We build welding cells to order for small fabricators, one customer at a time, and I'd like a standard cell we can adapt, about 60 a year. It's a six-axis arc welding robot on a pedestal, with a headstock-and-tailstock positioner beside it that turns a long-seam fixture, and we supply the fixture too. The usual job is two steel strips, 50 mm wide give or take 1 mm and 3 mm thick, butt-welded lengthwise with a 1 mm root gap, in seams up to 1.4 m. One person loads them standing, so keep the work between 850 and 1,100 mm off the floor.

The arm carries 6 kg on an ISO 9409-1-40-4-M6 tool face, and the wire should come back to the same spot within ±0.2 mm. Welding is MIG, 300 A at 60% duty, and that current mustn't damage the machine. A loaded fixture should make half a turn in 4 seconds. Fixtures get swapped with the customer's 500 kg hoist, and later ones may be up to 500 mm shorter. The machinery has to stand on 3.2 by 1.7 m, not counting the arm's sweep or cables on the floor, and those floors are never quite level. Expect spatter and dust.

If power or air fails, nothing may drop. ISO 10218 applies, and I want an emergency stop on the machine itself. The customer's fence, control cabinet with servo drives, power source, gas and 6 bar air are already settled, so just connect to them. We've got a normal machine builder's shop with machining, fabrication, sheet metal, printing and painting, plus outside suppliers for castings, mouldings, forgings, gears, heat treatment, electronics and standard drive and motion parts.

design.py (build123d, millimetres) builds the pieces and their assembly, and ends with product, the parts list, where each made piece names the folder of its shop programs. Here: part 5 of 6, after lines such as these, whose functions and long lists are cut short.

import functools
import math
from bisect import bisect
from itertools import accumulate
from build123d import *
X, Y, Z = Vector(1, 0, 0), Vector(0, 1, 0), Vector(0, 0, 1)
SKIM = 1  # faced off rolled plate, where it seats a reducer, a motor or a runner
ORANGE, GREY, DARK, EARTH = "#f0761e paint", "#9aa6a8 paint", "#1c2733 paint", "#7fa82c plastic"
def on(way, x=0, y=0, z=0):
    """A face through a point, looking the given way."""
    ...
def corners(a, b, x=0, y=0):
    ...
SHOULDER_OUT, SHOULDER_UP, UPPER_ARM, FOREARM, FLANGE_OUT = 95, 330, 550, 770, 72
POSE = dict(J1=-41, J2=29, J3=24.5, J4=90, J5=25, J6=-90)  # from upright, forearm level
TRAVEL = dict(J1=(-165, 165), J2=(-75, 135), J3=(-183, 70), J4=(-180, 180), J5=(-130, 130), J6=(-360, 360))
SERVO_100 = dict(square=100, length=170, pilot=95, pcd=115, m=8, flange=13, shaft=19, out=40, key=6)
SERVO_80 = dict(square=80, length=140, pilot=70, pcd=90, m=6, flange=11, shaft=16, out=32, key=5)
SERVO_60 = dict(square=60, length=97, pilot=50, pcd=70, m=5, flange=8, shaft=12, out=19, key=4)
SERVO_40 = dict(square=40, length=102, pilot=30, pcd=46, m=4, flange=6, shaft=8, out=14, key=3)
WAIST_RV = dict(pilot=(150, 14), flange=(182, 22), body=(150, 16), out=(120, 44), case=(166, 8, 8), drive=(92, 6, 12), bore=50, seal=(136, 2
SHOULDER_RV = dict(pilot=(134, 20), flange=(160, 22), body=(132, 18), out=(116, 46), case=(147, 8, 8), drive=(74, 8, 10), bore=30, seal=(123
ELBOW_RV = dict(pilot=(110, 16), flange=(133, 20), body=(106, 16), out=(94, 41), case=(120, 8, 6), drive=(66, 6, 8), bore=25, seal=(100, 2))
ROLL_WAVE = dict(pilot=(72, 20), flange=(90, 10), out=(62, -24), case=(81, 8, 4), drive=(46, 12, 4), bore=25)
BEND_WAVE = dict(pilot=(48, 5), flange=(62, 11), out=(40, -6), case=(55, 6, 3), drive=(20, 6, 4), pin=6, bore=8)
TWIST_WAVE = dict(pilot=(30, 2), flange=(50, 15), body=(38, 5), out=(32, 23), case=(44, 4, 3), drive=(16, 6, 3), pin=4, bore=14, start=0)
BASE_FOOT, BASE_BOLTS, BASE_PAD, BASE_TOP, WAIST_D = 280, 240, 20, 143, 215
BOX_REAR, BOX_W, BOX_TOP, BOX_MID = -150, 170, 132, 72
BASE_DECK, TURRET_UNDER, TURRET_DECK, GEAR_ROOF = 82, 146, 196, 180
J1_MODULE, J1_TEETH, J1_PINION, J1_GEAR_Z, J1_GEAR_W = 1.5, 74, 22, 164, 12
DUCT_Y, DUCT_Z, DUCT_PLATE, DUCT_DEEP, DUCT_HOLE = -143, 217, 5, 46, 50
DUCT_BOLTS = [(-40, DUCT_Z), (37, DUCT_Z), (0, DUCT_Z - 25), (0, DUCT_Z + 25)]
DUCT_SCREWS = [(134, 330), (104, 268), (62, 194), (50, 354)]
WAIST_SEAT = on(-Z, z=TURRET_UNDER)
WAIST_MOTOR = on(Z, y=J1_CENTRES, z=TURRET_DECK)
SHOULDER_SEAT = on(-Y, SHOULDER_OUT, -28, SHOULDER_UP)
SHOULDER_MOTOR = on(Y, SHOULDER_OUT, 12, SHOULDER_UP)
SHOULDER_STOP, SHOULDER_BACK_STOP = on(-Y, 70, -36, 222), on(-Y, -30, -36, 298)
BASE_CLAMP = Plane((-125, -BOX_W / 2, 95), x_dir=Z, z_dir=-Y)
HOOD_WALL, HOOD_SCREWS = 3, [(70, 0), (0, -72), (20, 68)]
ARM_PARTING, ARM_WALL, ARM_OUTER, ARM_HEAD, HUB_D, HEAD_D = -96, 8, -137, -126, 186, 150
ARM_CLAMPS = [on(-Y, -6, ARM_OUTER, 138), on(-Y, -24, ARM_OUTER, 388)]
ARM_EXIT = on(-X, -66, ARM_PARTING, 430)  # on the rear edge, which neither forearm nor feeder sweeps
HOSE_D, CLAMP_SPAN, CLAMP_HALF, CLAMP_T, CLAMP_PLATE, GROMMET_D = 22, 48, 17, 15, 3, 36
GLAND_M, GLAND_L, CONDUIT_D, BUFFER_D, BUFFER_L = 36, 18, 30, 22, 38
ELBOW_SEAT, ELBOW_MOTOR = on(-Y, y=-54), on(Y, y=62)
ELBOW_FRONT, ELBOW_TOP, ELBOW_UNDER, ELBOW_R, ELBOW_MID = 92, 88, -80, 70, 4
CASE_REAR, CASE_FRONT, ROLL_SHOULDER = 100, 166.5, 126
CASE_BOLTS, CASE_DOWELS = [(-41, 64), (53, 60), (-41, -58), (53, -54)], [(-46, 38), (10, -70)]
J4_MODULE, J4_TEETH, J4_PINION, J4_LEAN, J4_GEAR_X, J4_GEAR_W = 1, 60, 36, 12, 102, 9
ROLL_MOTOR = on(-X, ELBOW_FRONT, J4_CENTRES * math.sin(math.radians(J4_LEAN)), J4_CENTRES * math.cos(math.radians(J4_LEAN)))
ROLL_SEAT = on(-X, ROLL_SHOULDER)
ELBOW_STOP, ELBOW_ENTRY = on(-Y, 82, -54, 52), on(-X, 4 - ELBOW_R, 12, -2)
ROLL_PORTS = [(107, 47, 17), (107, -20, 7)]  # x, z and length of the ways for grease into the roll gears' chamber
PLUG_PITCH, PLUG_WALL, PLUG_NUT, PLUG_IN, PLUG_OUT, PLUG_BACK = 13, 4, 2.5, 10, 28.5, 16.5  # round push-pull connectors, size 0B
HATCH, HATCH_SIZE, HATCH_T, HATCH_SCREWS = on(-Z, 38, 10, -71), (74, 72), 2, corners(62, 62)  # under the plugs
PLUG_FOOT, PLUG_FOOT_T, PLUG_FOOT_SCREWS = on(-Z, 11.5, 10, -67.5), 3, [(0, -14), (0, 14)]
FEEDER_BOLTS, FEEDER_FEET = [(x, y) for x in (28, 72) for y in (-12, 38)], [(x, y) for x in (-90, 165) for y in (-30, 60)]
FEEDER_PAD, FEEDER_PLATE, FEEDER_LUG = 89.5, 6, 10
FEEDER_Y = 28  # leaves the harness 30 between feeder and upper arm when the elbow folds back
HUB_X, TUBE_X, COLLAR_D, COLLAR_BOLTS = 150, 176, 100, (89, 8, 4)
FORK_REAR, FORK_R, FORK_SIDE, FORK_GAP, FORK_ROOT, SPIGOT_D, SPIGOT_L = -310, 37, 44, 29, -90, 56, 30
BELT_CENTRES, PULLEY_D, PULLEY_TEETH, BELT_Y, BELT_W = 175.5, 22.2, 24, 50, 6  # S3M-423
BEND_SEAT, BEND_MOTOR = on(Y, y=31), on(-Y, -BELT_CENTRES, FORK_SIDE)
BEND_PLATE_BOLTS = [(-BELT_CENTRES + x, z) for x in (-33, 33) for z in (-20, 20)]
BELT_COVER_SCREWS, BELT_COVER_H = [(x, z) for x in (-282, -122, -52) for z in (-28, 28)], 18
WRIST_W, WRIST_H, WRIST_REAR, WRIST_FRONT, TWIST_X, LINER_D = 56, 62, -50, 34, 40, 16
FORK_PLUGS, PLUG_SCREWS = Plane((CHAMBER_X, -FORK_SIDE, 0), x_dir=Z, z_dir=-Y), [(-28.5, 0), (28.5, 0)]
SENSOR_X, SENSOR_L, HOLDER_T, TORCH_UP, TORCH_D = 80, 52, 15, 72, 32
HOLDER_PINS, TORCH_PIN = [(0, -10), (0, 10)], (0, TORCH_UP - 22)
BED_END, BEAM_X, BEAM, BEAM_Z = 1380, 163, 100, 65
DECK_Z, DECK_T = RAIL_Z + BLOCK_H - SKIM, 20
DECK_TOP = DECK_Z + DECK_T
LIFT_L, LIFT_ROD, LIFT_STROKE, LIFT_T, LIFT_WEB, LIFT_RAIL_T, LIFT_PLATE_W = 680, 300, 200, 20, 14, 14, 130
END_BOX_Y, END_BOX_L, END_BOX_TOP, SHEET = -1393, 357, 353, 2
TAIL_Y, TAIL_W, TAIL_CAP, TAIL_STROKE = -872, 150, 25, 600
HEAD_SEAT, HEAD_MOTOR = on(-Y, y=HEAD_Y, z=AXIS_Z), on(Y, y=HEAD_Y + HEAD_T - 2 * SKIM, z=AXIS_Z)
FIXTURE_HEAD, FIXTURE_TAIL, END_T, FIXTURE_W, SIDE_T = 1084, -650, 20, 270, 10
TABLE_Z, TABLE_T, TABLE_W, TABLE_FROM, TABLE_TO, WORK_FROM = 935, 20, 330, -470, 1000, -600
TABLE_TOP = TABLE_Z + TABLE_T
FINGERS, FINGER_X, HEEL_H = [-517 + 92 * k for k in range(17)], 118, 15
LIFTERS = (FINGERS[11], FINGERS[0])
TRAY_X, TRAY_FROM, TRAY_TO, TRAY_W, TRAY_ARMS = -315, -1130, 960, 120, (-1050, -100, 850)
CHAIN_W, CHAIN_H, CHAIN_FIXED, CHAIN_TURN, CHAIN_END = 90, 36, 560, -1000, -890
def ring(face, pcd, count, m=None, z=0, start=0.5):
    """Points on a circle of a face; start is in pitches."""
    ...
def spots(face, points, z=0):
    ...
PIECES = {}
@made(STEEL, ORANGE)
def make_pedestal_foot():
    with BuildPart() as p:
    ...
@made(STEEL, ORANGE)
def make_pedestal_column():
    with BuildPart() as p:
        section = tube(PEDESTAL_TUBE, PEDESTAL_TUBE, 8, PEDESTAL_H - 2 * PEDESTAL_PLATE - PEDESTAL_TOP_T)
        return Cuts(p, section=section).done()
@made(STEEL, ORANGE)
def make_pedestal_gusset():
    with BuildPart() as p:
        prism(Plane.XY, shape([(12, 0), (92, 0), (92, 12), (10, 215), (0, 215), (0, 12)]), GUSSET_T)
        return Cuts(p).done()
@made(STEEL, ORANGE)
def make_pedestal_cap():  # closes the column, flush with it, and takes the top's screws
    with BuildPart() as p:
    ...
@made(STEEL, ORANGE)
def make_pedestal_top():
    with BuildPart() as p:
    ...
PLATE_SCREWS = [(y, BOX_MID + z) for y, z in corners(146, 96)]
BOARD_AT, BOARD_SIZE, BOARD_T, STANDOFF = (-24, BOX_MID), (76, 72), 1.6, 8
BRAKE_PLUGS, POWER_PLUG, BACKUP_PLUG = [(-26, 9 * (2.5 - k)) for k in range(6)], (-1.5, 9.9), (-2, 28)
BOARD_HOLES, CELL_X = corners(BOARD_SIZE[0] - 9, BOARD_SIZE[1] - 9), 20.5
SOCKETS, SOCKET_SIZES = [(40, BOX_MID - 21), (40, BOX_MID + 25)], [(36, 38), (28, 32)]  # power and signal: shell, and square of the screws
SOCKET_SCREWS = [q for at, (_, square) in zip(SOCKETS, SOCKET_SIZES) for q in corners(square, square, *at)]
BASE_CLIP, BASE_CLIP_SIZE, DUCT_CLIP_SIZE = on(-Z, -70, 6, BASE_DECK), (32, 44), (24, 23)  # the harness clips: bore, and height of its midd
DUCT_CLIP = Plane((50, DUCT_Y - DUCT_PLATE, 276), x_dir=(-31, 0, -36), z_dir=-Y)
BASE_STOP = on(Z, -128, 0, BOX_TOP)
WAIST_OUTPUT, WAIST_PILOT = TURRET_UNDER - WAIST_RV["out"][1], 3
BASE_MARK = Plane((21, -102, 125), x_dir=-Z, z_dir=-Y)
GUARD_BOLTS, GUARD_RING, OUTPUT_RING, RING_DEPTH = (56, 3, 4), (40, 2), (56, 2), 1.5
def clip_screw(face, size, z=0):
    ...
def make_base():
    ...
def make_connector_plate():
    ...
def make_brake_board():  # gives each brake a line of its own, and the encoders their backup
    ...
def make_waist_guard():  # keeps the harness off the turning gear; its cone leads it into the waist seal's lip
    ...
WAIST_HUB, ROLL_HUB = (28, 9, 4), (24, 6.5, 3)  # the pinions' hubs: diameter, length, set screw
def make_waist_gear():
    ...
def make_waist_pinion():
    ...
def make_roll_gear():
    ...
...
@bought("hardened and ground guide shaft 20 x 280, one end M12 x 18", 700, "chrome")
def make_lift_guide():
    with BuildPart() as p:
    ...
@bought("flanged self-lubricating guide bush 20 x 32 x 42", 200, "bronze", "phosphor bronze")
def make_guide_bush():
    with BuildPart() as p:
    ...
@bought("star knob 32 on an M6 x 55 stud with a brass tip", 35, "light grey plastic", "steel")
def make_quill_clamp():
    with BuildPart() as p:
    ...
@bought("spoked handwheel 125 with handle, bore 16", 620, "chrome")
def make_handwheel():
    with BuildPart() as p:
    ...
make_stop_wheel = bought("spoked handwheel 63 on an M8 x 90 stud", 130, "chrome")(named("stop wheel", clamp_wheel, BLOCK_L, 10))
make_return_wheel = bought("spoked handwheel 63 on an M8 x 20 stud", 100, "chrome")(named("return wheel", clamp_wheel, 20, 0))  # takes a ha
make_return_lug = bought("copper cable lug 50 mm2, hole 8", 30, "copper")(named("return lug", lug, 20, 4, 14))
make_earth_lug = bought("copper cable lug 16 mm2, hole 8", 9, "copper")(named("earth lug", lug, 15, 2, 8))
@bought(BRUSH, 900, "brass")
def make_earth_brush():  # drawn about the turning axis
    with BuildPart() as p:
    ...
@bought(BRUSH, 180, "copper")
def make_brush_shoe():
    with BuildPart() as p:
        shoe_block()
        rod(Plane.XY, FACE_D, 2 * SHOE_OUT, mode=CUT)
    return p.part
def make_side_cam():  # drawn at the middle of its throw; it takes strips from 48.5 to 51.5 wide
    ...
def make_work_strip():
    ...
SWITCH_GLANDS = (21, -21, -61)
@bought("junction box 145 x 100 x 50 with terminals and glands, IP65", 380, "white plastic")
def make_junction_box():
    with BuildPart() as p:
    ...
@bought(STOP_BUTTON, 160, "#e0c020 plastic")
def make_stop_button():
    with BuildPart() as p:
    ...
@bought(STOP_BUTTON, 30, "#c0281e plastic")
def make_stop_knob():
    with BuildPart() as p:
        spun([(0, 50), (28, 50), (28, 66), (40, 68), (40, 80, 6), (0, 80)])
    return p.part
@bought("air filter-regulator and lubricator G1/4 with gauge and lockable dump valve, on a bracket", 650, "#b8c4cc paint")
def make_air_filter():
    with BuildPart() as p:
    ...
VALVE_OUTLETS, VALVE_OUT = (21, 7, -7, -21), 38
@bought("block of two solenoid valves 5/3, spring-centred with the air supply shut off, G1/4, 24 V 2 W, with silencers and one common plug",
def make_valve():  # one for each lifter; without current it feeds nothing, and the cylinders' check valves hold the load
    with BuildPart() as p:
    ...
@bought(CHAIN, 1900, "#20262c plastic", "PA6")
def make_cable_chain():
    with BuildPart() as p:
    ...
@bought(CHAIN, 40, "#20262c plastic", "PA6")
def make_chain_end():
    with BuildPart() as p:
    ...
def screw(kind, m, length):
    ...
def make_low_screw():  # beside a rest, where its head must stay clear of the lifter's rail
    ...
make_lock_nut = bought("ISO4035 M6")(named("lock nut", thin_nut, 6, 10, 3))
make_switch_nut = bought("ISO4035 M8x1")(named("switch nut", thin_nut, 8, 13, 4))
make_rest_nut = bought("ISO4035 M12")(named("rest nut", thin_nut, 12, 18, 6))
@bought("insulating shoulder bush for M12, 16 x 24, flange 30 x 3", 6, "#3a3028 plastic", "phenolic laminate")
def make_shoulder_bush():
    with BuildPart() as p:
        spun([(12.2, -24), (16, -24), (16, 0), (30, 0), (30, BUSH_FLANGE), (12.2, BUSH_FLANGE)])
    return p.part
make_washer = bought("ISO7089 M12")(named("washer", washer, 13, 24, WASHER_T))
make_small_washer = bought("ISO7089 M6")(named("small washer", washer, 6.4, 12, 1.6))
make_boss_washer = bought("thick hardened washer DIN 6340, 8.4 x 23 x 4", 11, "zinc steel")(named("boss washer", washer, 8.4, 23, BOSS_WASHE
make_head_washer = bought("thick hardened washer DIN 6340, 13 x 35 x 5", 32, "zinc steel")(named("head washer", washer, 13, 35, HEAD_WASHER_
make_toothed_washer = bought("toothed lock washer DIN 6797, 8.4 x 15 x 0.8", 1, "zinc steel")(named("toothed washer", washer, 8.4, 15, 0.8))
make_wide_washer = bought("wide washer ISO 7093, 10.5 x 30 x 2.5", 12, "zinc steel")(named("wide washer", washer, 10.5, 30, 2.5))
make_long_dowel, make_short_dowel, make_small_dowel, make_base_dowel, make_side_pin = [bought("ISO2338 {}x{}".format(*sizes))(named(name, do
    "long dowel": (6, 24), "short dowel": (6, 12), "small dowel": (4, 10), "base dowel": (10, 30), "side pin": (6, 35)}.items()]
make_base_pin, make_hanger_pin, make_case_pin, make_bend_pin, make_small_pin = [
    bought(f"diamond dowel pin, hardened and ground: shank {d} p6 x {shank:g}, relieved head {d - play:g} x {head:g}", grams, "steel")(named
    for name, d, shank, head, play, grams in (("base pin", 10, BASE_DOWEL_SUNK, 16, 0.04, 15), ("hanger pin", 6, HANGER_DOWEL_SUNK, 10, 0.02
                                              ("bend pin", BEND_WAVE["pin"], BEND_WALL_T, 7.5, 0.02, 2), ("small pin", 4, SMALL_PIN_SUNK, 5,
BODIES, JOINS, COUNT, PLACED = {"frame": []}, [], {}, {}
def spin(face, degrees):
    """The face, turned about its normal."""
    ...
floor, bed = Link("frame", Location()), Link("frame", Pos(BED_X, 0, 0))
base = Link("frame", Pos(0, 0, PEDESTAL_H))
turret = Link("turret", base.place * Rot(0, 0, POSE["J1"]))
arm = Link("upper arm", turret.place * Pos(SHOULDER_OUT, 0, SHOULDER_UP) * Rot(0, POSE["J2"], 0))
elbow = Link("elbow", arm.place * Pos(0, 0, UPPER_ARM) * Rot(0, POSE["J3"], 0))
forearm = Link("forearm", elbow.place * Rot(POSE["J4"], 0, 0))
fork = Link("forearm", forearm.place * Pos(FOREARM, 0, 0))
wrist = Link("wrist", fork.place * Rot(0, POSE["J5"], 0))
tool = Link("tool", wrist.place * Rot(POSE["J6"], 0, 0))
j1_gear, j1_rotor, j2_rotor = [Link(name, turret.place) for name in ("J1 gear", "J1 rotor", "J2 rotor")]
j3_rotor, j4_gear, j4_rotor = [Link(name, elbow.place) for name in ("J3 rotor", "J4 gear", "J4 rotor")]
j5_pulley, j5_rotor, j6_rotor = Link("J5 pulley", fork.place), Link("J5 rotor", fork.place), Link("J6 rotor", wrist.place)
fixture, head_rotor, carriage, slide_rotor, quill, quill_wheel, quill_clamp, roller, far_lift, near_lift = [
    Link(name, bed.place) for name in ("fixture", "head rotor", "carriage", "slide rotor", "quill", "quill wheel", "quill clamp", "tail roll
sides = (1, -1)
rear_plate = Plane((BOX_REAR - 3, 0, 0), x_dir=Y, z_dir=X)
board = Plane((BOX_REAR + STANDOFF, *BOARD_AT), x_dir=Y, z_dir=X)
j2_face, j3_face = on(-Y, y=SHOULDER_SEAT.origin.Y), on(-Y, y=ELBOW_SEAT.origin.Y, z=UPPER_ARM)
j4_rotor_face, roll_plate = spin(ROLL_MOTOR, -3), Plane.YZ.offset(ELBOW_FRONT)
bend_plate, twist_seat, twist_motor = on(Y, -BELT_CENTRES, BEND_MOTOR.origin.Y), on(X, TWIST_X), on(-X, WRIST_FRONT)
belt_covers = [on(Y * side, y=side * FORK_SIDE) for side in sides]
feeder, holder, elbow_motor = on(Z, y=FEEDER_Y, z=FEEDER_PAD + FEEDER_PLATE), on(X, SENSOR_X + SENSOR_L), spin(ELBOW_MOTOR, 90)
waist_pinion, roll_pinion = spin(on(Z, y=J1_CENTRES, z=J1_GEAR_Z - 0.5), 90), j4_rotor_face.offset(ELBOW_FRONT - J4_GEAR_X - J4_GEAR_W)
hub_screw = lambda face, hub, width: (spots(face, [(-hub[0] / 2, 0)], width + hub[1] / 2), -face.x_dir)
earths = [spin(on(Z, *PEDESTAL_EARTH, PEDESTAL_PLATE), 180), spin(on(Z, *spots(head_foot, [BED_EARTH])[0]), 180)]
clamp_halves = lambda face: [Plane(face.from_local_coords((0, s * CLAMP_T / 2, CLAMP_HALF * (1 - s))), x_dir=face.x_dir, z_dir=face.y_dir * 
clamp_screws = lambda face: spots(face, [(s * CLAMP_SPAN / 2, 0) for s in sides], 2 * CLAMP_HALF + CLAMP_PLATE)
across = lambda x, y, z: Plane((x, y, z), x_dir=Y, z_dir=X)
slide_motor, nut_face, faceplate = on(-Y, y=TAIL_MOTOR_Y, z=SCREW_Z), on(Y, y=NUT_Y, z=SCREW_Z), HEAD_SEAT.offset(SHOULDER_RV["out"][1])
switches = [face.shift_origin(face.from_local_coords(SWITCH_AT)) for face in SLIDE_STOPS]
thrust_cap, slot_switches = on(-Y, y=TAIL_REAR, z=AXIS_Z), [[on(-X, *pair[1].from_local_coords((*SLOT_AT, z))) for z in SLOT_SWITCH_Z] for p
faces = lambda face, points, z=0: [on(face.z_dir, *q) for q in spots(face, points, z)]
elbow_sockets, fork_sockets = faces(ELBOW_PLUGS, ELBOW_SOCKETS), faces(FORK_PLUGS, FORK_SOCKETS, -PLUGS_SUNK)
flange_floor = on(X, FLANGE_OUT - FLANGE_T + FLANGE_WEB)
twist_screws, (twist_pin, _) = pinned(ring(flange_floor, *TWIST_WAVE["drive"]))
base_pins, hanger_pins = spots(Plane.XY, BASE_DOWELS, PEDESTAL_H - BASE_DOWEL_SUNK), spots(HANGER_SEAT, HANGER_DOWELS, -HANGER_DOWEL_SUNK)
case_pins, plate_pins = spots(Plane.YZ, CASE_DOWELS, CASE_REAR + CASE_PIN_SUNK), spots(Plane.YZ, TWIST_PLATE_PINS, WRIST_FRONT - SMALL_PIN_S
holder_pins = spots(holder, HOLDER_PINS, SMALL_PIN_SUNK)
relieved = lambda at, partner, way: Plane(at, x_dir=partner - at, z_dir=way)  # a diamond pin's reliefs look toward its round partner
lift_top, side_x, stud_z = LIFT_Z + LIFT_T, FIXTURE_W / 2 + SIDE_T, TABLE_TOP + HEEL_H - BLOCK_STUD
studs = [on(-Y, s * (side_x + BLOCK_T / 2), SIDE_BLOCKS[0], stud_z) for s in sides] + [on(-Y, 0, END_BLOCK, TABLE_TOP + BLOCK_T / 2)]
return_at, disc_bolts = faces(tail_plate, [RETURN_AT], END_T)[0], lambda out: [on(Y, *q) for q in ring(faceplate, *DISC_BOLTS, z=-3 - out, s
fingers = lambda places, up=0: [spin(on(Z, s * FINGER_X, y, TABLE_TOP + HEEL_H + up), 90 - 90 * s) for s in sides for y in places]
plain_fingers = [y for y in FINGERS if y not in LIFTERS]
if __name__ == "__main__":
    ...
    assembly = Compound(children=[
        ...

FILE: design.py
        *carriage.put(make_long_dowel, on(Z, *hanger_pins[0]), travel=40, press=make_nut_hanger),  # Long dowel
        *carriage.put(make_hanger_pin, relieved(hanger_pins[1], hanger_pins[0], Z), travel=40, press=make_nut_hanger),  # Hanger pin
        *carriage.screws(8, 30, spots(HANGER_SEAT, HANGER_BOLTS, DECK_T - SKIM), Z),  # Screw 8x30
        *carriage.screws(5, 30, spots(Plane.XY, CHAIN_EAR, DECK_TOP), Z),  # Screw 5x30
        *carriage.put(make_side_pin, faces(BLADE_PLACE, SIDE_PINS, -SIDE_PIN_SUNK), travel=30, press=make_carriage),  # Side pin
        *carriage.put(make_gap_blade, BLADE_PLACE, travel=40, rests=make_carriage),  # Gap blade
        *bed.put(make_end_box, Plane((0, END_BOX_Y + END_BOX_L, END_BOX_TOP), x_dir=X, z_dir=-Z), Z, aside="end box"),  # End box
        *bed.put(make_end_panel, on(-Y, y=END_BOX_Y + SHEET), weld=make_end_box, then=("cell", -Y, 400)),  # End panel
        *bed.put(make_grommet, on(-Y, 0, END_BOX_Y, PANEL_GROMMET_Z), press=make_end_panel),  # Grommet
        *bed.screws(5, 8, [(END_BOX_W / 2, y, BEAM_Z + BEAM / 2) for y in END_BOX_SCREWS], X, "button screw"),  # Button screw 5x8
        *bed.screws(5, 8, [(-END_BOX_W / 2, y, BEAM_Z + BEAM / 2) for y in END_BOX_SCREWS], -X, "button screw"),  # Button screw 5x8
        # the fixture's clamps, and the work
        *fixture.put(make_rest_nut, faces(Plane.XY, RESTS, TABLE_TOP), travel=30),  # Rest nut
        *fixture.put(make_fixture_rest, faces(Plane.XY, RESTS, TABLE_TOP), travel=50),  # Fixture rest
        *fixture.put(make_side_cam, faces(Plane.XY, CAM_PLACES, TABLE_TOP), travel=40),  # Side cam
        *fixture.put(make_backing_bar, [on(Y, y=y - BACKING_L / 2, z=TABLE_TOP + BACKING_T / 2) for y in BACKING_Y], Z),  # Backing bar
        *fixture.screws(6, 20, spots(Plane.XY, BACKING_SCREWS, TABLE_TOP + BACKING_T), Z, "sunk screw"),  # Sunk screw 6x20
        *fixture.put(make_stop_block, [across(x, y, TABLE_TOP + HEEL_H) for x in (side_x, -side_x - BLOCK_T) for y in SIDE_BLOCKS], Z),  # Stop block
        *fixture.put(make_stop_block, Plane((-BLOCK_STUD, END_BLOCK, TABLE_TOP), x_dir=Y, z_dir=Z)),  # Stop block
        *fixture.screws(8, 40, [(side_x + BLOCK_T, y + s, TABLE_TOP + HEEL_H - BLOCK_BOLT) for y in SIDE_BLOCKS for s in BLOCK_BOLTS], X),  # Screw 8x40
        *fixture.screws(8, 40, [(-side_x - BLOCK_T, y + s, TABLE_TOP + HEEL_H - BLOCK_BOLT) for y in SIDE_BLOCKS for s in BLOCK_BOLTS], -X),  # Screw 8x40
        *fixture.screws(8, 40, [(BLOCK_BOLT - BLOCK_STUD, END_BLOCK + s, TABLE_TOP + BLOCK_T) for s in BLOCK_BOLTS], Z),  # Screw 8x40
        *fixture.put(make_heel_rail, [across(s * (TABLE_W / 2 - 10) - 10, TABLE_FROM, TABLE_TOP) for s in sides], Z),  # Heel rail
        *fixture.put(make_stop_wheel, studs, travel=100),  # Stop wheel
        *fixture.put(make_finger_spring, [on(Z, s * FINGER_X, y, TABLE_TOP) for s in sides for y in FINGERS], travel=30),  # Finger spring
        *fixture.put(make_clamp_finger, fingers(plain_fingers)),  # Clamp finger
        *fixture.put(make_rest_finger, fingers(LIFTERS)),  # Rest finger
        *fixture.put(screw("screw", 10, 45), fingers(plain_fingers, FINGER_T), travel=50),  # Screw 10x45
        *fixture.put(make_low_screw, fingers(LIFTERS, FINGER_T), travel=50),  # Low screw
        *fixture.put(make_work_strip, [on(Z, s * (WORK_W + ROOT_GAP) / 2, WORK_FROM, TABLE_TOP + BACKING_T) for s in sides], Y, FIXTURE_HEAD - WORK_FROM),  # Work strip
        *fixture.put(make_boss_washer, return_at, travel=30),  # Boss washer
        *fixture.put(make_return_wheel, return_at.offset(BOSS_WASHER_T), travel=30),  # Return wheel
        # J1
        *turret.put(make_turret, aside="robot"),  # Turret
        *turret.put(make_waist_seal, on(-Z, z=GEAR_ROOF + 7), press=make_turret),  # Waist seal
        *turret.put(make_waist_ring, WAIST_SEAT.offset(-13.3)),  # Waist ring
        *turret.put(make_waist_reducer_case, WAIST_SEAT, aside="waist drive"),  # Waist reducer case
        *base.put(make_waist_reducer_output, WAIST_SEAT, same=True),  # Waist reducer output
        *j1_gear.put(make_waist_reducer_input, WAIST_SEAT, same=True),  # Waist reducer input
        *j1_gear.put(make_waist_gear, on(Z, z=J1_GEAR_Z), glue=make_waist_reducer_input, then=("robot", -Z, 150)),  # Waist gear
        *turret.screws(8, 35, ring(WAIST_SEAT, *WAIST_RV["case"], z=22), -Z),  # Screw 8x35
        *base.put(make_base, aside="base"),  # Base
        *base.put(make_zero_mark, BASE_MARK, travel=30, glue=make_base),  # Zero mark
        *base.put(make_output_ring, on(Z, z=WAIST_OUTPUT - RING_DEPTH / 2), then=("robot", -Z, 150)),  # Output ring
        *base.screws(12, 35, ring(on(-Z, z=BASE_DECK), *WAIST_RV["drive"]), -Z),  # Screw 12x35
        *base.put(make_guard_ring, on(-Z, z=BASE_DECK + RING_DEPTH / 2)),  # Guard ring
        *base.put(make_waist_guard, on(Z, z=BASE_DECK), -Z, 220),  # Waist guard
        *base.screws(4, 12, ring(on(-Z, z=BASE_DECK - 5), *GUARD_BOLTS), -Z),  # Screw 4x12
        *base.put(make_base_clip, BASE_CLIP),  # Base clip
        *base.screws(5, 12, [clip_screw(BASE_CLIP, BASE_CLIP_SIZE, 3)], -Z),  # Screw 5x12
        *turret.screws(8, 8, [(x, y, z - 1) for x, y, z in GREASE_PORTS], Z, "set screw", onward=lambda p: Y * 200),  # Set screw 8x8
        *base.put(make_buffer, BASE_STOP),  # Buffer
        *turret.put(make_buffer, [TURRET_STOP, SHOULDER_STOP, SHOULDER_BACK_STOP]),  # Buffer
        *turret.put(make_medium_stator, WAIST_MOTOR, aside="waist motor"),  # Medium stator
        *turret.put(make_medium_brake, WAIST_MOTOR, same=True),  # Medium brake
        *turret.put(make_medium_encoder, WAIST_MOTOR, same=True),  # Medium encoder
        *j1_rotor.put(make_medium_rotor, spin(WAIST_MOTOR, 90), same=True),  # Medium rotor
        *j1_rotor.put(make_waist_pinion, waist_pinion, -Z),  # Waist pinion
        *j1_rotor.screws(4, 6, *hub_screw(waist_pinion, WAIST_HUB, J1_GEAR_W + 2), "set screw", then=("robot", Z, 280)),  # Set screw 4x6
        *turret.screws(6, 20, ring(WAIST_MOTOR, SERVO_80["pcd"], 4, z=SERVO_80["flange"]), Z),  # Screw 6x20
        *base.put(make_connector_plate, rear_plate, aside="connector plate"),  # Connector plate
        *base.put(make_power_socket, on(-X, BOX_REAR - 3, *SOCKETS[0])),  # Power socket
        *base.put(make_signal_socket, on(-X, BOX_REAR - 3, *SOCKETS[1])),  # Signal socket
        *base.screws(3, 6, spots(rear_plate, SOCKET_SCREWS, -3), -X),  # Screw 3x6
        *base.put(make_spacer, [on(X, *q) for q in spots(board, BOARD_HOLES, -STANDOFF)]),  # Spacer
        *base.put(make_brake_board, board),  # Brake board
        *base.screws(3, 6, spots(board, BOARD_HOLES, BOARD_T), X, then=("robot", -X, 100)),  # Screw 3x6
        *base.screws(4, 10, spots(rear_plate, PLATE_SCREWS), -X, "button screw"),  # Button screw 4x10
        # J2
        *turret.put(make_shoulder_seal, SHOULDER_SEAT.offset(-27.1), press=make_turret),  # Shoulder seal
        *turret.put(make_shoulder_ring, SHOULDER_SEAT.offset(-19.3)),  # Shoulder ring
        *turret.put(make_shoulder_reducer_case, SHOULDER_SEAT),  # Shoulder reducer case
        *arm.put(make_shoulder_reducer_output, j2_face, same=True),  # Shoulder reducer output
        *j2_rotor.put(make_shoulder_reducer_input, SHOULDER_SEAT, same=True),  # Shoulder reducer input
        *turret.screws(8, 35, ring(SHOULDER_SEAT, *SHOULDER_RV["case"], z=22), -Y),  # Screw 8x35
        *turret.put(make_large_stator, SHOULDER_MOTOR),  # Large stator
        *turret.put(make_large_brake, SHOULDER_MOTOR, same=True),  # Large brake
        *turret.put(make_large_encoder, SHOULDER_MOTOR, same=True),  # Large encoder
        *j2_rotor.put(make_large_rotor, SHOULDER_MOTOR, same=True),  # Large rotor
        *turret.screws(8, 25, ring(SHOULDER_MOTOR, SERVO_100["pcd"], 4, z=SERVO_100["flange"]), Y),  # Screw 8x25
        *turret.screws(6, 10, spots(SHOULDER_MOTOR, SHOULDER_PORTS), Y, "set screw"),  # Set screw 6x10
        *turret.put(make_motor_hood, way=Y, travel=220),  # Motor hood
        *turret.screws(5, 16, spots(SHOULDER_MOTOR, HOOD_SCREWS, 8), Y),  # Screw 5x16
        *arm.put(make_upper_arm, way=-Y),  # Upper arm
        *arm.screws(10, 35, ring(ARM_HUB, *SHOULDER_RV["drive"], z=-HUB_WEB), -Y),  # Screw 10x35
        *arm.put(make_conduit_gland, ARM_EXIT, travel=30),  # Conduit gland
        *turret.put(make_duct_plate, on(-Y, y=DUCT_Y)),  # Duct plate
        *turret.screws(5, 12, spots(Plane.XZ, DUCT_BOLTS, DUCT_PLATE - DUCT_Y), -Y),  # Screw 5x12
        *turret.put(make_duct_grommet, on(-Y, SHOULDER_OUT, DUCT_Y - DUCT_PLATE, SHOULDER_UP), press=make_duct_plate),  # Duct grommet
        *turret.put(make_duct_clip, DUCT_CLIP),  # Duct clip
        *turret.screws(5, 8, [clip_screw(DUCT_CLIP, DUCT_CLIP_SIZE, 3)], -Y),  # Screw 5x8
        # J3
        *elbow.put(make_elbow_housing, aside="elbow"),  # Elbow housing
        *elbow.put(make_shaft_guard, on(Y, y=SHAFT_GUARD_Y[0]), -Y, glue=make_elbow_housing),  # Shaft guard
        *elbow.put(make_elbow_seal, ELBOW_SEAT.offset(-23.1), press=make_elbow_housing),  # Elbow seal
        *elbow.put(make_elbow_ring, ELBOW_SEAT.offset(-15.3)),  # Elbow ring
        *elbow.put(make_elbow_reducer_case, ELBOW_SEAT),  # Elbow reducer case
        *arm.put(make_elbow_reducer_output, j3_face, same=True),  # Elbow reducer output
        *j3_rotor.put(make_elbow_reducer_input, ELBOW_SEAT, same=True),  # Elbow reducer input
        *elbow.screws(6, 30, ring(ELBOW_SEAT, *ELBOW_RV["case"], z=20), -Y),  # Screw 6x30
        *elbow.put(make_medium_stator, elbow_motor),  # Medium stator
        *elbow.put(make_medium_brake, elbow_motor, same=True),  # Medium brake
        *elbow.put(make_medium_encoder, elbow_motor, same=True),  # Medium encoder
        *j3_rotor.put(make_medium_rotor, ELBOW_MOTOR, same=True),  # Medium rotor
        *elbow.screws(6, 20, ring(ELBOW_MOTOR, SERVO_80["pcd"], 4, z=SERVO_80["flange"]), Y),  # Screw 6x20
        *elbow.screws(6, 8, [ELBOW_PORTS[0].origin], Z, "set screw"),  # Set screw 6x8
        *elbow.screws(6, 8, [ELBOW_PORTS[1].origin], -Z, "set screw"),  # Set screw 6x8
        *elbow.put(make_buffer, ELBOW_STOP),  # Buffer
        *elbow.put(make_conduit_gland, ELBOW_ENTRY, travel=30),  # Conduit gland
        # J4
        *elbow.put(make_gear_case, aside="roll drive"),  # Gear case
        *elbow.put(make_zero_mark, ZERO_MARK, glue=make_gear_case),  # Zero mark
        *elbow.put(make_roll_reducer_case, ROLL_SEAT),  # Roll reducer case
        *forearm.put(make_roll_reducer_output, ROLL_SEAT, same=True),  # Roll reducer output
        *j4_gear.put(make_roll_reducer_input, ROLL_SEAT, same=True),  # Roll reducer input
        *elbow.screws(4, 18, ring(ROLL_SEAT, *ROLL_WAVE["case"], z=10), -X),  # Screw 4x18
        *j4_gear.put(make_roll_gear, on(X, J4_GEAR_X), -X, glue=make_roll_reducer_input),  # Roll gear
        *elbow.put(make_roll_bearing_outer, on(X, HUB_X), press=make_gear_case),  # Roll bearing outer
        *forearm.put(make_roll_bearing_inner, on(X, HUB_X), same=True),  # Roll bearing inner
        *elbow.put(make_roll_seal, on(-X, CASE_FRONT), X, press=make_gear_case),  # Roll seal
        *forearm.put(make_roll_hub, on(X, HUB_X), press=make_roll_bearing_inner),  # Roll hub
        *forearm.screws(4, 22, ring(on(X, TUBE_X - 12), *ROLL_WAVE["drive"]), X),  # Screw 4x22
        *forearm.put(make_roll_guard, on(X, ELBOW_FRONT), glue=make_roll_hub),  # Roll guard
        *elbow.put(make_long_dowel, on(-X, *case_pins[0]), -X, press=make_gear_case),  # Long dowel
        *elbow.put(make_case_pin, relieved(case_pins[1], case_pins[0], -X), -X, press=make_gear_case),  # Case pin
        *elbow.put(make_roll_motor_plate, roll_plate, -X),  # Roll motor plate
        *elbow.put(make_guard_seal, roll_plate, -X, press=make_roll_motor_plate),  # Guard seal
        *elbow.screws(6, 8, [(x, ROLL_PORT_Y - 1.5, z) for x, z, _ in ROLL_PORTS], Y, "set screw"),  # Set screw 6x8
        *elbow.put(make_small_stator, ROLL_MOTOR, aside="roll motor"),  # Small stator
        *elbow.put(make_small_brake, ROLL_MOTOR, same=True),  # Small brake
        *elbow.put(make_small_encoder, ROLL_MOTOR, same=True),  # Small encoder
        *j4_rotor.put(make_small_rotor, j4_rotor_face, same=True),  # Small rotor
        *j4_rotor.put(make_roll_pinion, roll_pinion, X),  # Roll pinion
        *j4_rotor.screws(3, 6, *hub_screw(roll_pinion, ROLL_HUB, J4_GEAR_W), "set screw", then=("roll drive", -X, 100)),  # Set screw 3x6
        *elbow.screws(5, 14, ring(ROLL_MOTOR, SERVO_60["pcd"], 4, z=SERVO_60["flange"]), -X, then=("elbow", X, 150)),  # Screw 5x14
        *elbow.screws(6, 35, spots(Plane.YZ, CASE_BOLTS, CASE_SCREW_X), X, then=("robot", Y, 150)),  # Screw 6x35
        *arm.screws(8, 25, ring(ARM_TOP, *ELBOW_RV["drive"], z=-HEAD_WEB), -Y),  # Screw 8x25
        *arm.put(make_elbow_cap, on(-Y, y=ARM_HEAD, z=UPPER_ARM)),  # Elbow cap
        *arm.screws(4, 12, ring(on(-Y, y=ARM_HEAD, z=UPPER_ARM), *CAP_SCREWS, z=5), -Y, "sunk screw"),  # Sunk screw 4x12
        *forearm.put(make_forearm_tube, on(X, TUBE_X)),  # Forearm tube
        *forearm.screws(4, 16, ring(on(X, TUBE_X + 8), *COLLAR_BOLTS), X),  # Screw 4x16
        *fork.put(make_tube_clamp, on(X, FORK_REAR - 14), travel=60, press=make_forearm_tube),  # Tube clamp
        # J5
        *fork.put(make_wrist_fork, aside="wrist", glue=make_forearm_tube),  # Wrist fork
        *fork.put(make_bend_reducer_case, BEND_SEAT),  # Bend reducer case
        *wrist.put(make_bend_reducer_output, spin(BEND_SEAT, 30), same=True),  # Bend reducer output
        *j5_pulley.put(make_bend_reducer_input, BEND_SEAT, same=True),  # Bend reducer input
        *fork.screws(3, 16, ring(BEND_SEAT, *BEND_WAVE["case"], z=11), Y),  # Screw 3x16
        *wrist.put(make_wrist_body, aside="wrist body"),  # Wrist body

        *wrist.put(make_wrist_cap, on(-X, WRIST_REAR)),  # Wrist cap
        *wrist.screws(3, 10, spots(Plane.YZ, WRIST_CAP_SCREWS, WRIST_REAR - 3), -X),  # Screw 3x10
        *wrist.put(make_small_dowel, on(X, *plate_pins[0]), travel=20, press=make_wrist_body),  # Small dowel
        *wrist.put(make_small_pin, relieved(plate_pins[1], plate_pins[0], X), travel=20, press=make_wrist_body, then=("wrist", X, 150)),  # Small pin
        *wrist.put(make_short_dowel, on(Y, *BEND_WALL.origin), -Y, 90, press=make_wrist_body),  # Short dowel
        *wrist.put(make_bend_pin, relieved(BEND_PIN, BEND_WALL.origin, Y), -Y, 90, press=make_wrist_body),  # Bend pin
        *wrist.screws(4, 10, BEND_SCREWS, -Y, "sunk screw"),  # Sunk screw 4x10
        *wrist.put(make_trunnion, TRUNNION_SEAT, press=make_wrist_body),  # Trunnion
        *wrist.put(make_trunnion_liner, TRUNNION_SEAT, press=make_trunnion),  # Trunnion liner
        *fork.put(make_bend_bearing_outer, TRUNNION_SEAT.offset(4), press=make_wrist_fork),  # Bend bearing outer
        *wrist.put(make_bend_bearing_inner, TRUNNION_SEAT.offset(4), same=True, press=make_trunnion),  # Bend bearing inner
        *j5_pulley.put(make_pulley, on(Y, y=BELT_Y - 1)),  # Pulley
        *j5_pulley.screws(3, 5, [(-9, BELT_Y + BELT_W / 2, 0)], -X, "set screw"),  # Set screw 3x5
        *fork.put(make_wrist_stator, BEND_MOTOR, aside="bend motor"),  # Wrist stator
        *fork.put(make_wrist_brake, BEND_MOTOR, same=True),  # Wrist brake
        *fork.put(make_wrist_encoder, BEND_MOTOR, same=True),  # Wrist encoder
        *j5_rotor.put(make_wrist_rotor, BEND_MOTOR, same=True),  # Wrist rotor
        *fork.put(make_bend_motor_plate, bend_plate),  # Bend motor plate
        *fork.screws(4, 10, ring(bend_plate, SERVO_40["pcd"], 4, z=4), Y, "sunk screw"),  # Sunk screw 4x10
        *j5_rotor.put(make_pulley, on(Y, -BELT_CENTRES, BELT_Y - 1)),  # Pulley
        *j5_rotor.screws(3, 5, [(-BELT_CENTRES - 9, BELT_Y + BELT_W / 2, 0)], -X, "set screw", then=("wrist", Y, 120)),  # Set screw 3x5
        # J6
        *wrist.put(make_wrist_stator, twist_motor, aside="twist drive"),  # Wrist stator
        *wrist.put(make_wrist_brake, twist_motor, same=True),  # Wrist brake
        *wrist.put(make_wrist_encoder, twist_motor, same=True),  # Wrist encoder
        *j6_rotor.put(make_wrist_rotor, twist_motor, same=True),  # Wrist rotor
        *wrist.put(make_twist_motor_plate, on(X, WRIST_FRONT)),  # Twist motor plate
        *wrist.screws(4, 12, ring(twist_seat, SERVO_40["pcd"], 4), X, "sunk screw"),  # Sunk screw 4x12
        *wrist.put(make_twist_reducer_case, twist_seat),  # Twist reducer case
        *tool.put(make_twist_reducer_output, twist_seat, same=True),  # Twist reducer output
        *j6_rotor.put(make_twist_reducer_input, twist_seat, same=True),  # Twist reducer input
        *wrist.screws(3, 20, ring(twist_seat, *TWIST_WAVE["case"], z=15, start=0), X, then=("wrist", X, 140)),  # Screw 3x20
        *wrist.screws(3, 12, spots(twist_seat, TWIST_PLATE_SCREWS), X),  # Screw 3x12
        *tool.put(make_tool_flange, on(X, FLANGE_OUT - FLANGE_T), aside="tool flange"),  # Tool flange
        *tool.put(make_short_dowel, on(X, FLANGE_OUT - 8, *FLANGE_PIN), travel=20, press=make_tool_flange),  # Short dowel
        *tool.put(make_small_pin, relieved(twist_pin, flange_floor.origin, -X), travel=20, press=make_tool_flange, then=("wrist", X, 150)),  # Small pin
        *tool.screws(3, 10, twist_screws, X, "sunk screw"),  # Sunk screw 3x10
        *fork.put(make_belt, on(Y, -BELT_CENTRES / 2, BELT_Y), step={"in_place": "wound"}),  # Belt
        *fork.screws(4, 12, spots(Plane.XZ, BEND_PLATE_BOLTS, -BEND_MOTOR.origin.Y - 4), Y, then=("robot", X, 150)),  # Screw 4x12
        *fork.put(make_long_dowel, FORK_PIN.offset(-24), travel=40, press=make_wrist_fork),  # Long dowel
        # plugs and covers
        *fork.put(make_fork_plug_block, FORK_PLUGS, aside="fork sockets"),  # Fork plug block
        *fork.put(make_lead_socket, fork_sockets, Y, 20),  # Lead socket
        *fork.put(make_socket_nut, fork_sockets, travel=40),  # Socket nut
        *fork.put(make_lead_plug, fork_sockets, travel=50, then=("robot", -Y, 60)),  # Lead plug
        *fork.screws(3, 10, spots(FORK_PLUGS, PLUG_SCREWS, PLUG_FOOT_T), -Y),  # Screw 3x10
        *elbow.put(make_plug_block, aside="elbow sockets"),  # Plug block
        *elbow.put(make_lead_socket, elbow_sockets, -X, 25),  # Lead socket
        *elbow.put(make_socket_nut, elbow_sockets, travel=20, then=("robot", [X * 15, Z * -70], None)),  # Socket nut
        *elbow.screws(3, 10, spots(PLUG_FOOT, PLUG_FOOT_SCREWS, PLUG_FOOT_T), -Z, "sunk screw"),  # Sunk screw 3x10
        *elbow.put(make_lead_plug, elbow_sockets, travel=PLUG_IN + 3, onward=lambda p: Z * (-100 - p.Z)),  # Lead plug
        *elbow.put(make_elbow_hatch, HATCH, travel=30),  # Elbow hatch
        *elbow.screws(3, 8, spots(HATCH, HATCH_SCREWS, HATCH_T), -Z, "button screw"),  # Button screw 3x8
        *fork.put(make_belt_cover, belt_covers),  # Belt cover
        *fork.screws(3, 12, spots(Plane.XZ, BELT_COVER_SCREWS, -FORK_SIDE - 7), Y),  # Screw 3x12
        *fork.screws(3, 12, spots(Plane.XZ, BELT_COVER_SCREWS, FORK_SIDE + 7), -Y),  # Screw 3x12
        *fork.screws(8, 16, [TUBE_SCREWS[0].origin], Z, "button screw"),  # Button screw 8x16
        *fork.screws(8, 16, [TUBE_SCREWS[1].origin], -Z, "button screw"),  # Button screw 8x16
        # welding gear
        *elbow.put(make_feeder_plate, on(Z, z=FEEDER_PAD)),  # Feeder plate
        *elbow.screws(5, 14, spots(Plane.XY, FEEDER_BOLTS, FEEDER_PAD + FEEDER_PLATE), Z),  # Screw 5x14
        *elbow.put(make_wire_feeder, feeder),  # Wire feeder
        *elbow.screws(6, 16, spots(feeder, FEEDER_FEET, FEEDER_LUG), Z, onward=lambda p: Y * math.copysign(300, p.Y - FEEDER_Y)),  # Screw 6x16
        *tool.put(make_insulator, on(X, FLANGE_OUT)),  # Insulator
        *tool.put(make_short_dowel, on(X, SENSOR_X - 4, *SENSOR_PIN), press=make_insulator),  # Short dowel
        *tool.put(make_collision_sensor, on(X, SENSOR_X)),  # Collision sensor
        *tool.put(make_insulating_bush, [on(X, *q) for q in ring(on(X, SENSOR_X + 10), *FLANGE_BOLTS)], travel=60),  # Insulating bush
        *tool.put(make_small_washer, [on(X, *q) for q in ring(on(X, SENSOR_X + 12), *FLANGE_BOLTS)], travel=60),  # Small washer
        *tool.screws(6, 30, ring(on(X, SENSOR_X + 13.6), *FLANGE_BOLTS), X),  # Screw 6x30
        *tool.put(make_torch_holder, holder, aside="torch"),  # Torch holder
        *tool.put(make_small_dowel, on(-X, *holder_pins[0]), -X, 20, press=make_torch_holder),  # Small dowel
        *tool.put(make_small_pin, relieved(holder_pins[1], holder_pins[0], -X), -X, 20, press=make_torch_holder),  # Small pin
        *tool.put(make_small_dowel, faces(holder, [TORCH_PIN], HOLDER_T - 5), travel=20, press=make_torch_holder),  # Small dowel
        *tool.put(make_torch, way=X, clamp=make_torch_holder),  # Torch
        *tool.put(make_nozzle, Plane(TORCH_BEND + TORCH_WAY * 22, x_dir=Y, z_dir=TORCH_WAY), same=True),  # Nozzle
        *tool.screws(5, 20, spots(holder, [(11, TORCH_UP + 26)], HOLDER_T / 2), Y, then=("robot", [X * 6, Z * 100], None)),  # Screw 5x20
        *tool.screws(5, 25, ring(holder, *HOLDER_BOLTS, z=HOLDER_T, start=0), X),  # Screw 5x25
        *arm.put(make_hose_clamp, [clamp_halves(face)[0] for face in ARM_CLAMPS], -Y),  # Hose clamp
        *arm.put(make_hose_clamp, [clamp_halves(face)[1] for face in ARM_CLAMPS], -Y),  # Hose clamp
        *arm.put(make_clamp_plate, [face.offset(2 * CLAMP_HALF) for face in ARM_CLAMPS]),  # Clamp plate
        *arm.screws(6, 45, [q for face in ARM_CLAMPS for q in clamp_screws(face)], -Y),  # Screw 6x45
        *turret.put(make_duct_cover, on(-Y, y=DUCT_Y - DUCT_PLATE)),  # Duct cover
        *turret.screws(4, 30, spots(Plane.XZ, DUCT_SCREWS, DUCT_PLATE - DUCT_Y + 25), -Y, then=("cell", Z, 400)),  # Screw 4x30
        *base.screws(16, 40, spots(Plane.XY, corners(BASE_BOLTS, BASE_BOLTS), BASE_PAD), Z, onward=lambda p: Y * math.copysign(500, p.Y)),  # Screw 16x40
        *base.put(make_hose_clamp, clamp_halves(BASE_CLAMP)[0], -Y),  # Hose clamp
        *base.put(make_hose_clamp, clamp_halves(BASE_CLAMP)[1], -Y),  # Hose clamp
        *base.put(make_clamp_plate, BASE_CLAMP.offset(2 * CLAMP_HALF)),  # Clamp plate
        *base.screws(6, 45, clamp_screws(BASE_CLAMP), -Y),  # Screw 6x45
    ])

    def hinge(name, link, parent, at, axis, **words):
        return dict(name=name, type="hinge", on=parent.body, moves=link.body, at=link.point(*at), axis=link.way(axis), **words)

    def slide(name, link, parent, at, axis, low, high, **words):
        return dict(name=name, type="slide", on=parent.body, moves=link.body, at=link.point(*at), axis=link.way(axis), range=[low, high], **words)

    def axis(name, link, parent, at, way):
        return hinge(name, link, parent, at, way, range=[end - POSE[name] for end in TRAVEL[name]], **({} if name in clear else {"after": clear}))

    def route(*legs):
        """Each leg is a link and points on it."""
        return [(link.body, Vector(link.point(*p))) for link, *points in legs for p in points]

    def headings(path):
        unit = lambda a, b: (path[b][1] - path[a][1]).normalized() if a != b else Vector()
        return [(unit(max(k - 1, 0), k) + unit(k, min(k + 1, len(path) - 1))).normalized() for k in range(len(path))]

    def bundled(path, radius, degrees):
        """The route, moved off its middle line to one place in a bundle."""
        out, side, turn = [], Y, math.radians(degrees)
        for (body, p), way in zip(path, headings(path)):
            side = (side - way * side.dot(way)).normalized()
            out.append((body, p + (side * math.cos(turn) + way.cross(side) * math.sin(turn)) * radius))
        return out

    def plug(link, face, motor, k):
        return route((link, *[face.from_local_coords(servo_sockets(motor)[k % 2] + Vector(3 * k * (k - 1), out)) for out in (24, 0)]))

    def swung(face, toward, degrees=90, radius=15):
        """Points of a lead that leaves a face squarely and bends toward one side."""
        turns = [math.radians(a) for a in (0, *range(15, degrees + 1, 25))]
        return [face.origin + (face.z_dir * math.sin(t) + Vector(toward).normalized() * (1 - math.cos(t))) * radius for t in turns]

    def cable(d, *parts, finish="black rubber"):
        path = [p for part in parts for p in part]
        return dict(d=d, finish=finish, through=[[body, [round(c, 2) for c in p], [round(c, 4) for c in way]] for (body, p), way in zip(path, headings(path))])

    def threads(part):
        out = [dict(male=c["male"], d=c["m"], pitch=c["pitch"], **{"from": list(c["a"]), "to": list(c["b"])}) for c in getattr(part, "cuts", ()) if c["kind"] == "thread"]
        return out + [dict(male=False, d=c["m"], pitch=c["pitch"], **{"from": list(p), "to": list(p - c["way"] * c["depth"])}) for c in getattr(part, "cuts", ()) if c["kind"] == "tap" for p in c["points"]]

    def geared(follows, drive, ratio, a, b, **words):
        return dict(follows=follows, drive=drive, ratio=ratio, between=[a, b], **words)

    def reduced(follows, drive, ratio, name, k=1):
        return geared(follows, drive, ratio, f"{name} reducer input-{k}", f"{name} reducer output-{k}", unit=True)

    def driven(joint, size, k, rated, peak, speed):
        return dict(joint=joint, by=[f"{size} stator-{k}", f"{size} rotor-{k}"], rated=rated, peak=peak, speed=speed, brake=True)

    for name in COUNT:
        make = globals().get("make_" + name.lower().replace(" ", "_"))
        if make and threads(make()):
            PIECES[name]["threads"] = threads(make())

    def on_board(place, *more):
        """From a plug on the brake board."""
        return route((base, *[board.from_local_coords((place[0] + 1.25, place[1] - drop, h)) for drop, h in ((0, BOARD_T + 7), (4, 22))], *more))

    # The arm's harness, from the base outward; k is 0 for a motor's cable, 1 for its encoder's and 2 for its brake's
    # It is gripped by a clip in the base, a clip in the duct and a gland at each end of its one loop outside, where it runs in a conduit
    # It ends in nine sockets over the elbow's hatch. The roll motor and the forearm's cables plug in there, and these end in six sockets under the fork's cover
    inside = BOX_REAR + 13
    sockets = [route((base, (inside, *SOCKETS[0]), (-108, 34, 48))), route((base, (inside, *SOCKETS[1]), (-122, 39, 83), (-108, 28, 58)))]
    start = lambda joint, k: sockets[k] if k < 2 else on_board(BRAKE_PLUGS[joint - 1], (-108, -36, 54 - 3 * joint))
    waist = route((base, (-84, 6, 38), (-56, 6, 38), (-26, 2, 44), (0, 0, 76), (0, 0, 130), (0, 0, 180)))
    hood = route((turret, (10, 12, 215), (34, 28, 225), (58, 60, 230)))
    shoulder = route((turret, (0, -10, 207), (0, -40, DUCT_Z), (0, -132, DUCT_Z), (8, -163, 226), (35, -171, 258), (66, -171, 294), (89, -160, 322)),
                     (arm, (0, -138, 4), (2, -121, 28), (5, -112, 64), (8, -108, 135), (10, -97, 210), (0, -97, 320), (-14, -96, 392), (-36, -96, 425), (-66, -96, 430)))
    loop = route((arm, ARM_EXIT.offset(GLAND_L).origin, (-120, -96, 440), (-150, -100, 460), (-180, -120, 500), (-205, -195, 640), (-240, -185, 700)),
                 (elbow, (-330, -135, 60), (-345, -70, 55), (-310, 0, 25), (-225, 25, 5)))  # 0.8 m free beside the hose, for the elbow's whole range
    entry = route((elbow, (-160, 10, 4), ELBOW_ENTRY.offset(GLAND_L).origin, (-54, 12, -3), (-36, 11, -14)))
    branch = route((elbow, (-200, 75, 5), (-180, 130, 5), (-135, 170, 3)))
    roll = route((elbow, (82, 0, -5), (96, 0, 0)), (forearm, (120, 0, 0), (TUBE_X + 10, 0, 0)), (fork, (-324, 0, 0), (-304, 0, 0)))
    to_elbow = waist + shoulder + loop + entry
    thick, thin = list(enumerate((6.5, 4.5, 3))), list(enumerate((4, 4, 3)))
    roll_ends = [[(38, -1, 9), (32, 1, 17.5)], [(36, 29, 7), (16, 40, 19), (6, 39, 29), (3, 33, 35)], [(36, 10, 5), (27, 10, 9), (22, 10, 17.5)]]
    bend_ends = [[(-225, -54, -19), (-211.5, -53.5, -15), (-202, -49.5, -13.5), (-198.2, -39, -13), (-198.2, -20, -13), (-195.5, -6, -13)], [(-208, -53, -1), (-193, -51, -1)],
                 [(-211.5, -53.5, -9.5), (-202, -49, -8.5), (-198.5, -39, -8.5), (-195.5, -28, -8.5)]]
    fork_leads = [swung(face.offset(PLUG_OUT), (1, 0, rise)) for face, rise in zip(fork_sockets, (-0.4, 0, 0.15, 0.5, 0.15, 0.5))]
    groove = -(MOTOR_POCKET + GROOVE_DEEP) / 2

    def to_socket(n):
        """From the elbow's gland, under the shaft guard, to the back of a socket."""
        back = elbow_sockets[n].offset(-PLUG_BACK).origin
        return route((elbow, (-19, 0.8 * back.Y + 2, 0.75 * back.Z - 3.5), back - X * 10, back))

    def forearm_cable(n):
        """From its plug in the elbow, through the roll guard and the tube, to the back of its socket in the fork."""
        first, last = elbow_sockets[3 + n].offset(PLUG_OUT), fork_sockets[n].offset(-PLUG_BACK).origin
        rise = Vector(0, -first.origin.Y, -first.origin.Z)
        return (route((elbow, *swung(first, rise, 65, rise.length / 2 + 2))), bundled(roll, 4.2, 60 * n),
                route((fork, (-284, 9, last.Z / 2), *swung(on(Y, *last), (-1, 0, -last.Z / 60))[::-1])))

    def twist_lead(k):
        """Past the bend motor under the cover, through the trunnion, and back along the groove to the stator, the encoder or the brake."""
        y, z, end = -47 - 4.2 * k, (4.2, 0, -3.8)[k], (-22, -60, -42)[k]
        return route((fork, *fork_leads[3 + k], (-200, y, 22 - 2 * k), (-BELT_CENTRES, y, 23), (-153, y, 20), (-120, -52, z + 4), (-30, -54, z), (-8, -53, z)),
                     (wrist, (3, -42, z), (2, -33, z), (-9, groove, z), (end + 8, groove, z), (end, -17 if k == 1 else -20, z)))

    harness = [
        *[cable(d, start(1, k), bundled(waist, 12.5, 17 + 31 * k), bundled(hood + route((turret, (58, 115, 248 + 15 * (k % 2)), (32, 152, 276 + 30 * (k % 2)))), 5.5, 60 * k), plug(turret, WAIST_MOTOR, SERVO_80, k)) for k, d in thick],
        *[cable(d, start(2, k), bundled(waist, 12.5, -17 - 31 * k), bundled(hood + route((turret, (86, 98 + 34 * (k % 2), 226))), 5.5, 180 + 60 * k), plug(turret, SHOULDER_MOTOR, SERVO_100, k)) for k, d in thick],
        *[cable(d, start(3, k), bundled(waist + shoulder + loop, 8.2, (80, 125, 35)[k]), bundled(branch, 4.5, 120 * k), plug(elbow, elbow_motor, SERVO_80, k)) for k, d in thick],
        *[cable(d, start(4, k), bundled(to_elbow, 8.2, 165 + 35 * k), to_socket(k)) for k, d in thin],
        *[cable(d, start(joint, k), bundled(to_elbow, 3.9, 180 * (joint - 5) + 60 * k), to_socket(3 * (joint - 4) + k)) for joint in (5, 6) for k, d in thin],
        *[cable(d, *forearm_cable(row + k)) for row in (0, 3) for k, d in thin],
        *[cable(d, route((elbow, *swung(elbow_sockets[k].offset(PLUG_OUT), Z, 165), *roll_ends[k]))) for k, d in thin],
        *[cable(d, route((fork, *fork_leads[k], *bend_ends[k]))) for k, d in thin],
        *[cable(d, twist_lead(k)) for k, d in thin],
        cable(CONDUIT_D, loop, entry[:2], finish="black plastic"),
        cable(18, loop[-1:], branch, finish="black plastic"),  # a branch from a T-piece, to the elbow motor's plugs
        cable(6, sockets[1], bundled(waist + shoulder + loop, 8.2, 285), route((elbow, (-205, 40, 50), (-190, 75, 155), *spots(feeder, [(-130, 55), (-92, 55)], 112)))),
        cable(7, on_board((POWER_PLUG[0], POWER_PLUG[1] - 14), (-112, 8, 58), (-118, 30, 52), (inside, *SOCKETS[0]))),
        cable(3, on_board(BACKUP_PLUG, (-114, 14, 98), (-120, 32, 97), (inside, *SOCKETS[1])))]

    # Welding and supply leads
    hose_y, wire_in, wire_out = ARM_OUTER - CLAMP_HALF, feeder.from_local_coords(FEEDER_IN), feeder.from_local_coords(FEEDER_OUT)
    torch_lead = route((elbow, wire_out, (230, 50, 190), (305, 72, 135), (362, 75, 35), (420, 75, -58), (490, 75, -90), (560, 75, -72), (615, 70, -12), (650, 54, 53)),
                       (fork, (-72, 80, -16)), (tool, (-22, 0, TORCH_UP + 2), (TORCH_REAR, 0, TORCH_UP)))
    leads = [
        cable(HOSE_D, route((floor, (-420, 160, 11), (-260, -40, 120), (-245, -100, 420), (-235, -100, 820)),
                            (base, *[(x, BASE_CLAMP.origin.Y - CLAMP_HALF, z) for x, z in ((-222, 20), (-206, 58), (-177, 85), (-142, 95), (-117, 95))], (-86, -108, 92), (-58, -124, 82)),
                            (turret, (155, -165, 20), (220, -225, 15), (295, -310, 30), (345, -385, 100), (315, -395, 185), (175, -175, 320)),  # over a metre between the clamps, for J1's whole range
                            (arm, (26, hose_y - 3, 62), (6, hose_y, 86), (-3, hose_y, 108), (-6, hose_y, 130), (-6, hose_y, 150), (-24, hose_y, 376), (-24, hose_y, 400), (-100, hose_y, 560)),
                            (elbow, (-250, -110, -20), (-230, 5, 130), wire_in - X * 42, wire_in))),
        cable(20, torch_lead),
        cable(4, route((elbow, feeder.from_local_coords((174, -2, 36)), (205, 28, 104), (228, 36, 125), (270, 50, 140))), [(body, p - elbow.place.y_axis.direction * 13) for body, p in torch_lead[2:8]],
              route((fork, (-132, 62, -64), (-78, 93, -18)), (tool, (-22, 0, TORCH_UP + 15), (22, 15, TORCH_UP + 6), (62, 20, 55), (SENSOR_X + 16, 4, 38), (SENSOR_X + 20, 0, 23)))),
        cable(24, route((base, (BOX_REAR - 27, *SOCKETS[0]), (-235, 45, 20)), (floor, (-305, 60, 790), (-320, 60, 600), (-305, 60, 390), (-240, 90, 170), (-200, 300, 34), (-200, 600, 12)))),
        cable(15, route((base, (BOX_REAR - 27, *SOCKETS[1]), (-265, 40, 55)), (floor, (-332, 40, 845), (-341, 40, 568), (-312, 40, 320), (-290, 60, 110), (-300, 260, 8), (-260, 600, 8))), finish="light grey plastic"),
        cable(7, route((floor, earths[0].from_local_coords((0, -44, 4)), (-150, 250, 22), (-160, 330, 4), (-170, 600, 3.5))), finish=EARTH),
        cable(7, route((bed, earths[1].from_local_coords((0, -44, 4)), (138, 1325, HEAD_FOOT + 14), (130, 1390, HEAD_FOOT + 8), (122, 1428, 150), (105, 1460, 30), (-200, 1495, 3.5))), finish=EARTH)]

    # The positioner's cables and hoses
    def chained(x):
        """From the carriage through the chain to its fixed end."""
        low, high = SHEET + CHAIN_H / 2, DECK_Z - CHAIN_H / 2
        r, x = (high - low) / 2, TRAY_X + x
        bow = [(x, CHAIN_TURN - r * math.sin(t), low + r + r * math.cos(t)) for t in (k * math.pi / 4 for k in range(5))]
        return route((carriage, (x + 12, CHAIN_END + 95, 290), (x, CHAIN_END + 35, high - 3), (x, CHAIN_END, high - 3)), (bed, (x, CHAIN_TURN + 30, high), *bow, (x, CHAIN_TURN + 30, low), (x, CHAIN_FIXED, low), (x, CHAIN_FIXED + 50, low)))

    def port(link, side, y, z):
        return route((link, *[(side * (LIFT_ROD + PORT_OUT + out), y - out / 3, z) for out in (30, 0)]))

    away = lambda x, d: route((bed, (TRAY_X + x, TRAY_TO - 40, SHEET + d / 2 + 1), (TRAY_X + x, TRAY_TO + 80, d / 2), (TRAY_X + x - 150, 1420, d / 2)))
    valve_y, filter_y, gland_x, port_z = VALVE_AT.origin.Y - 12, FILTER_AT.origin.Y - 25, -TAIL_W / 2 - 20, (DECK_TOP - PORT_END, DECK_TOP - BARREL_L + PORT_END)
    valve_x, valve_z = VALVE_AT.origin.X, VALVE_AT.origin.Z
    outlet = lambda k: route((carriage, (valve_x - VALVE_OUT, valve_y, valve_z + VALVE_OUTLETS[k]), (-84 + 3 * k, valve_y - 6 - 9 * k, 462 - 15 * k), (-112, valve_y - 9 * k, 390), (-160, -915 - 10 * k, 335)))
    switch_lead = lambda k, x: route((bed, *spots(switches[k], [(9, 0), (30, 0)], 16), *([(x, -300, 172), (x, -520, 172)] if k else []), (x, -836, 150), (x, -1140, 172), (x, -1260, 172),
                                      (x / 2, -1340, 118), (0, END_BOX_Y, PANEL_GROMMET_Z + 18 * k - 9), (12 * k, -1436, 70), (40, -1452, 12), (400, -1435 - 6 * k, 2)))
    slot_lead = lambda link, face, toward: route((link, *swung(face.offset(SLOT_SWITCH_H), toward, 65, 25)))
    gland = lambda k: spots(JUNCTION_AT, [(SWITCH_GLANDS[k] - 5, 88), (SWITCH_GLANDS[k], 67)], 20)
    head_lead = lambda k, d: route((bed, *[(x, y - 10 * k, z) for x, y, z in ((123, 1390, 590), (95, 1398, 520), (60, 1402, 380), (50, 1412, 110), (10, 1424, 28), (-200, 1435, d / 2))]))
    services = [
        *[cable(d, plug(bed, HEAD_MOTOR, SERVO_100, k)[::-1], route((bed, (x, DECK_GROMMET_Y - 2, 645), (x, DECK_GROMMET_Y, 590), (x, 1375, 380), (x, 1402, 200), (x - 10, 1420, 100), (x - 50, 1452, 20), (x - 250, 1470, d / 2)))) for k, (d, x) in enumerate(((9, -7), (6, 7)))],
        *[cable(d, plug(bed, slide_motor, SERVO_80, k)[::-1], route((bed, (36, -1335 - 20 * k, 305), (70, -1335 - 20 * k, 260), (66, -1330 - 15 * k, 150), (x + 22, -1345, 104), (x, END_BOX_Y, PANEL_GROMMET_Z), (x, -1430, 70), (x + 40, -1440, 12), (x + 400, -1420, d / 2))))
          for k, (d, x) in enumerate(((9, -7), (6, 7)))],
        cable(14, route((bed, *swung(on(X, *BRUSH_TERMINAL.from_local_coords((0, -44, 7))), Y, 90, 60), *spots(RETURN_CLIP, [(0, 0), (-30, 0)], RETURN_CLIP_SIZE[1]),
                         (140, 1300, 540), (155, 1395, 330), (160, 1425, 150), (140, 1475, 35), (40, 1515, 7), (-200, 1520, 7)))),  # the welding return, which doesn't move
        cable(7, route((bed, *spots(HEAD_STOP_AT, [(0, -48), (0, -90)], 18))), head_lead(0, 7)),
        cable(4, route((bed, *spots(FIXTURE_SWITCH, [(9, 0), (30, 0)], 16), (122, 1150, 890), (121, 1240, 740), (121, 1330, 640))), head_lead(1, 4)),
        cable(10, route((carriage, *swung(QUILL_SWITCH.offset(QUILL_SWITCH_L), -Z, 90, 40), (-108, -820, 670), (-88, -820, 595), (-86, -902, 532), (-86, -969, 474), (-88, -1000, 407),
                         (-92, -997, 352), (-95, -966, 326), *gland(2)))),  # the quill switch's lead, in a conduit
        cable(7, route((carriage, *spots(STOP_BUTTON_AT, [(0, -48), (0, -90)], 18), (100, -950, 420), (60, -1018, 350), (-80, -1020, 322), (-170, -975, 340), (-255, -860, 345))), chained(-27), away(-27, 7)),
        *[cable(3, slot_lead(carriage, face, -Y), route((carriage, (-355, -600, 140 + 140 * k), (-250, -720, 312), (-130, -845 - 36 * k, 335), *gland(k)))) for k, face in enumerate(slot_switches[1])],
        *[cable(3, slot_lead(bed, face, Y), route((bed, *[(-400, 603, 208), (-402, 643, 117)][:2 * k], (-412, 578, 58 + 8 * k), (-440 - 4 * k, 535, 12), (-505 - 4 * k, 349, 2), (-586, 264 + 4 * k, 2), (-720, 330 + 5 * k, 2), (-900, 600 + 8 * k, 2))))
          for k, face in enumerate(slot_switches[0])],
        cable(10, route((carriage, (-62, filter_y, 625), (-95, filter_y - 5, 610), (-70, -1000, 540), (10, -1005, 470), (10, -1010, 380), (-80, -1000, 330), (-230, -870, 325))), chained(-12), away(-12, 10)),
        cable(9, route((carriage, (gland_x, TAIL_Y + 42, 378), (gland_x - 10, TAIL_Y + 46, 345), (-170, -790, 320), (-250, -770, 315))), chained(1), away(1, 9)),
        cable(5, route((carriage, (gland_x, TAIL_Y - 42, 378), (gland_x, TAIL_Y - 55, 350), (-80, -975, 380), (-56, -1005, 480), (valve_x - 15, -998, valve_z + 44), (valve_x - 13, valve_y - 16, valve_z + 44)))),
        cable(8, route((carriage, (62, filter_y, 625), (92, filter_y - 4, 600), (88, -975, 510), (60, valve_y, 466), (valve_x + VALVE_OUT, valve_y, valve_z + 9)))),
        cable(4, switch_lead(0, -95)), cable(4, switch_lead(1, 95)),
        *[cable(8, outlet(k), route((carriage, (-225, -800, 320), (-245, -760, 170 - 50 * k), (-310, -680, 120 - 50 * k), (-385, -590, z - 40 + 60 * k))), port(carriage, -1, LIFTERS[1], z)) for k, z in enumerate(port_z)],
        *[cable(8, outlet(k)[:2], route((carriage, (-60, -1000 - 10 * k, 370), (60, -995 - 10 * k, 330), (225, -880, 325), (300, -730, z + 10), (385, -600, z))), port(carriage, 1, LIFTERS[1], z)) for k, z in enumerate(port_z)],
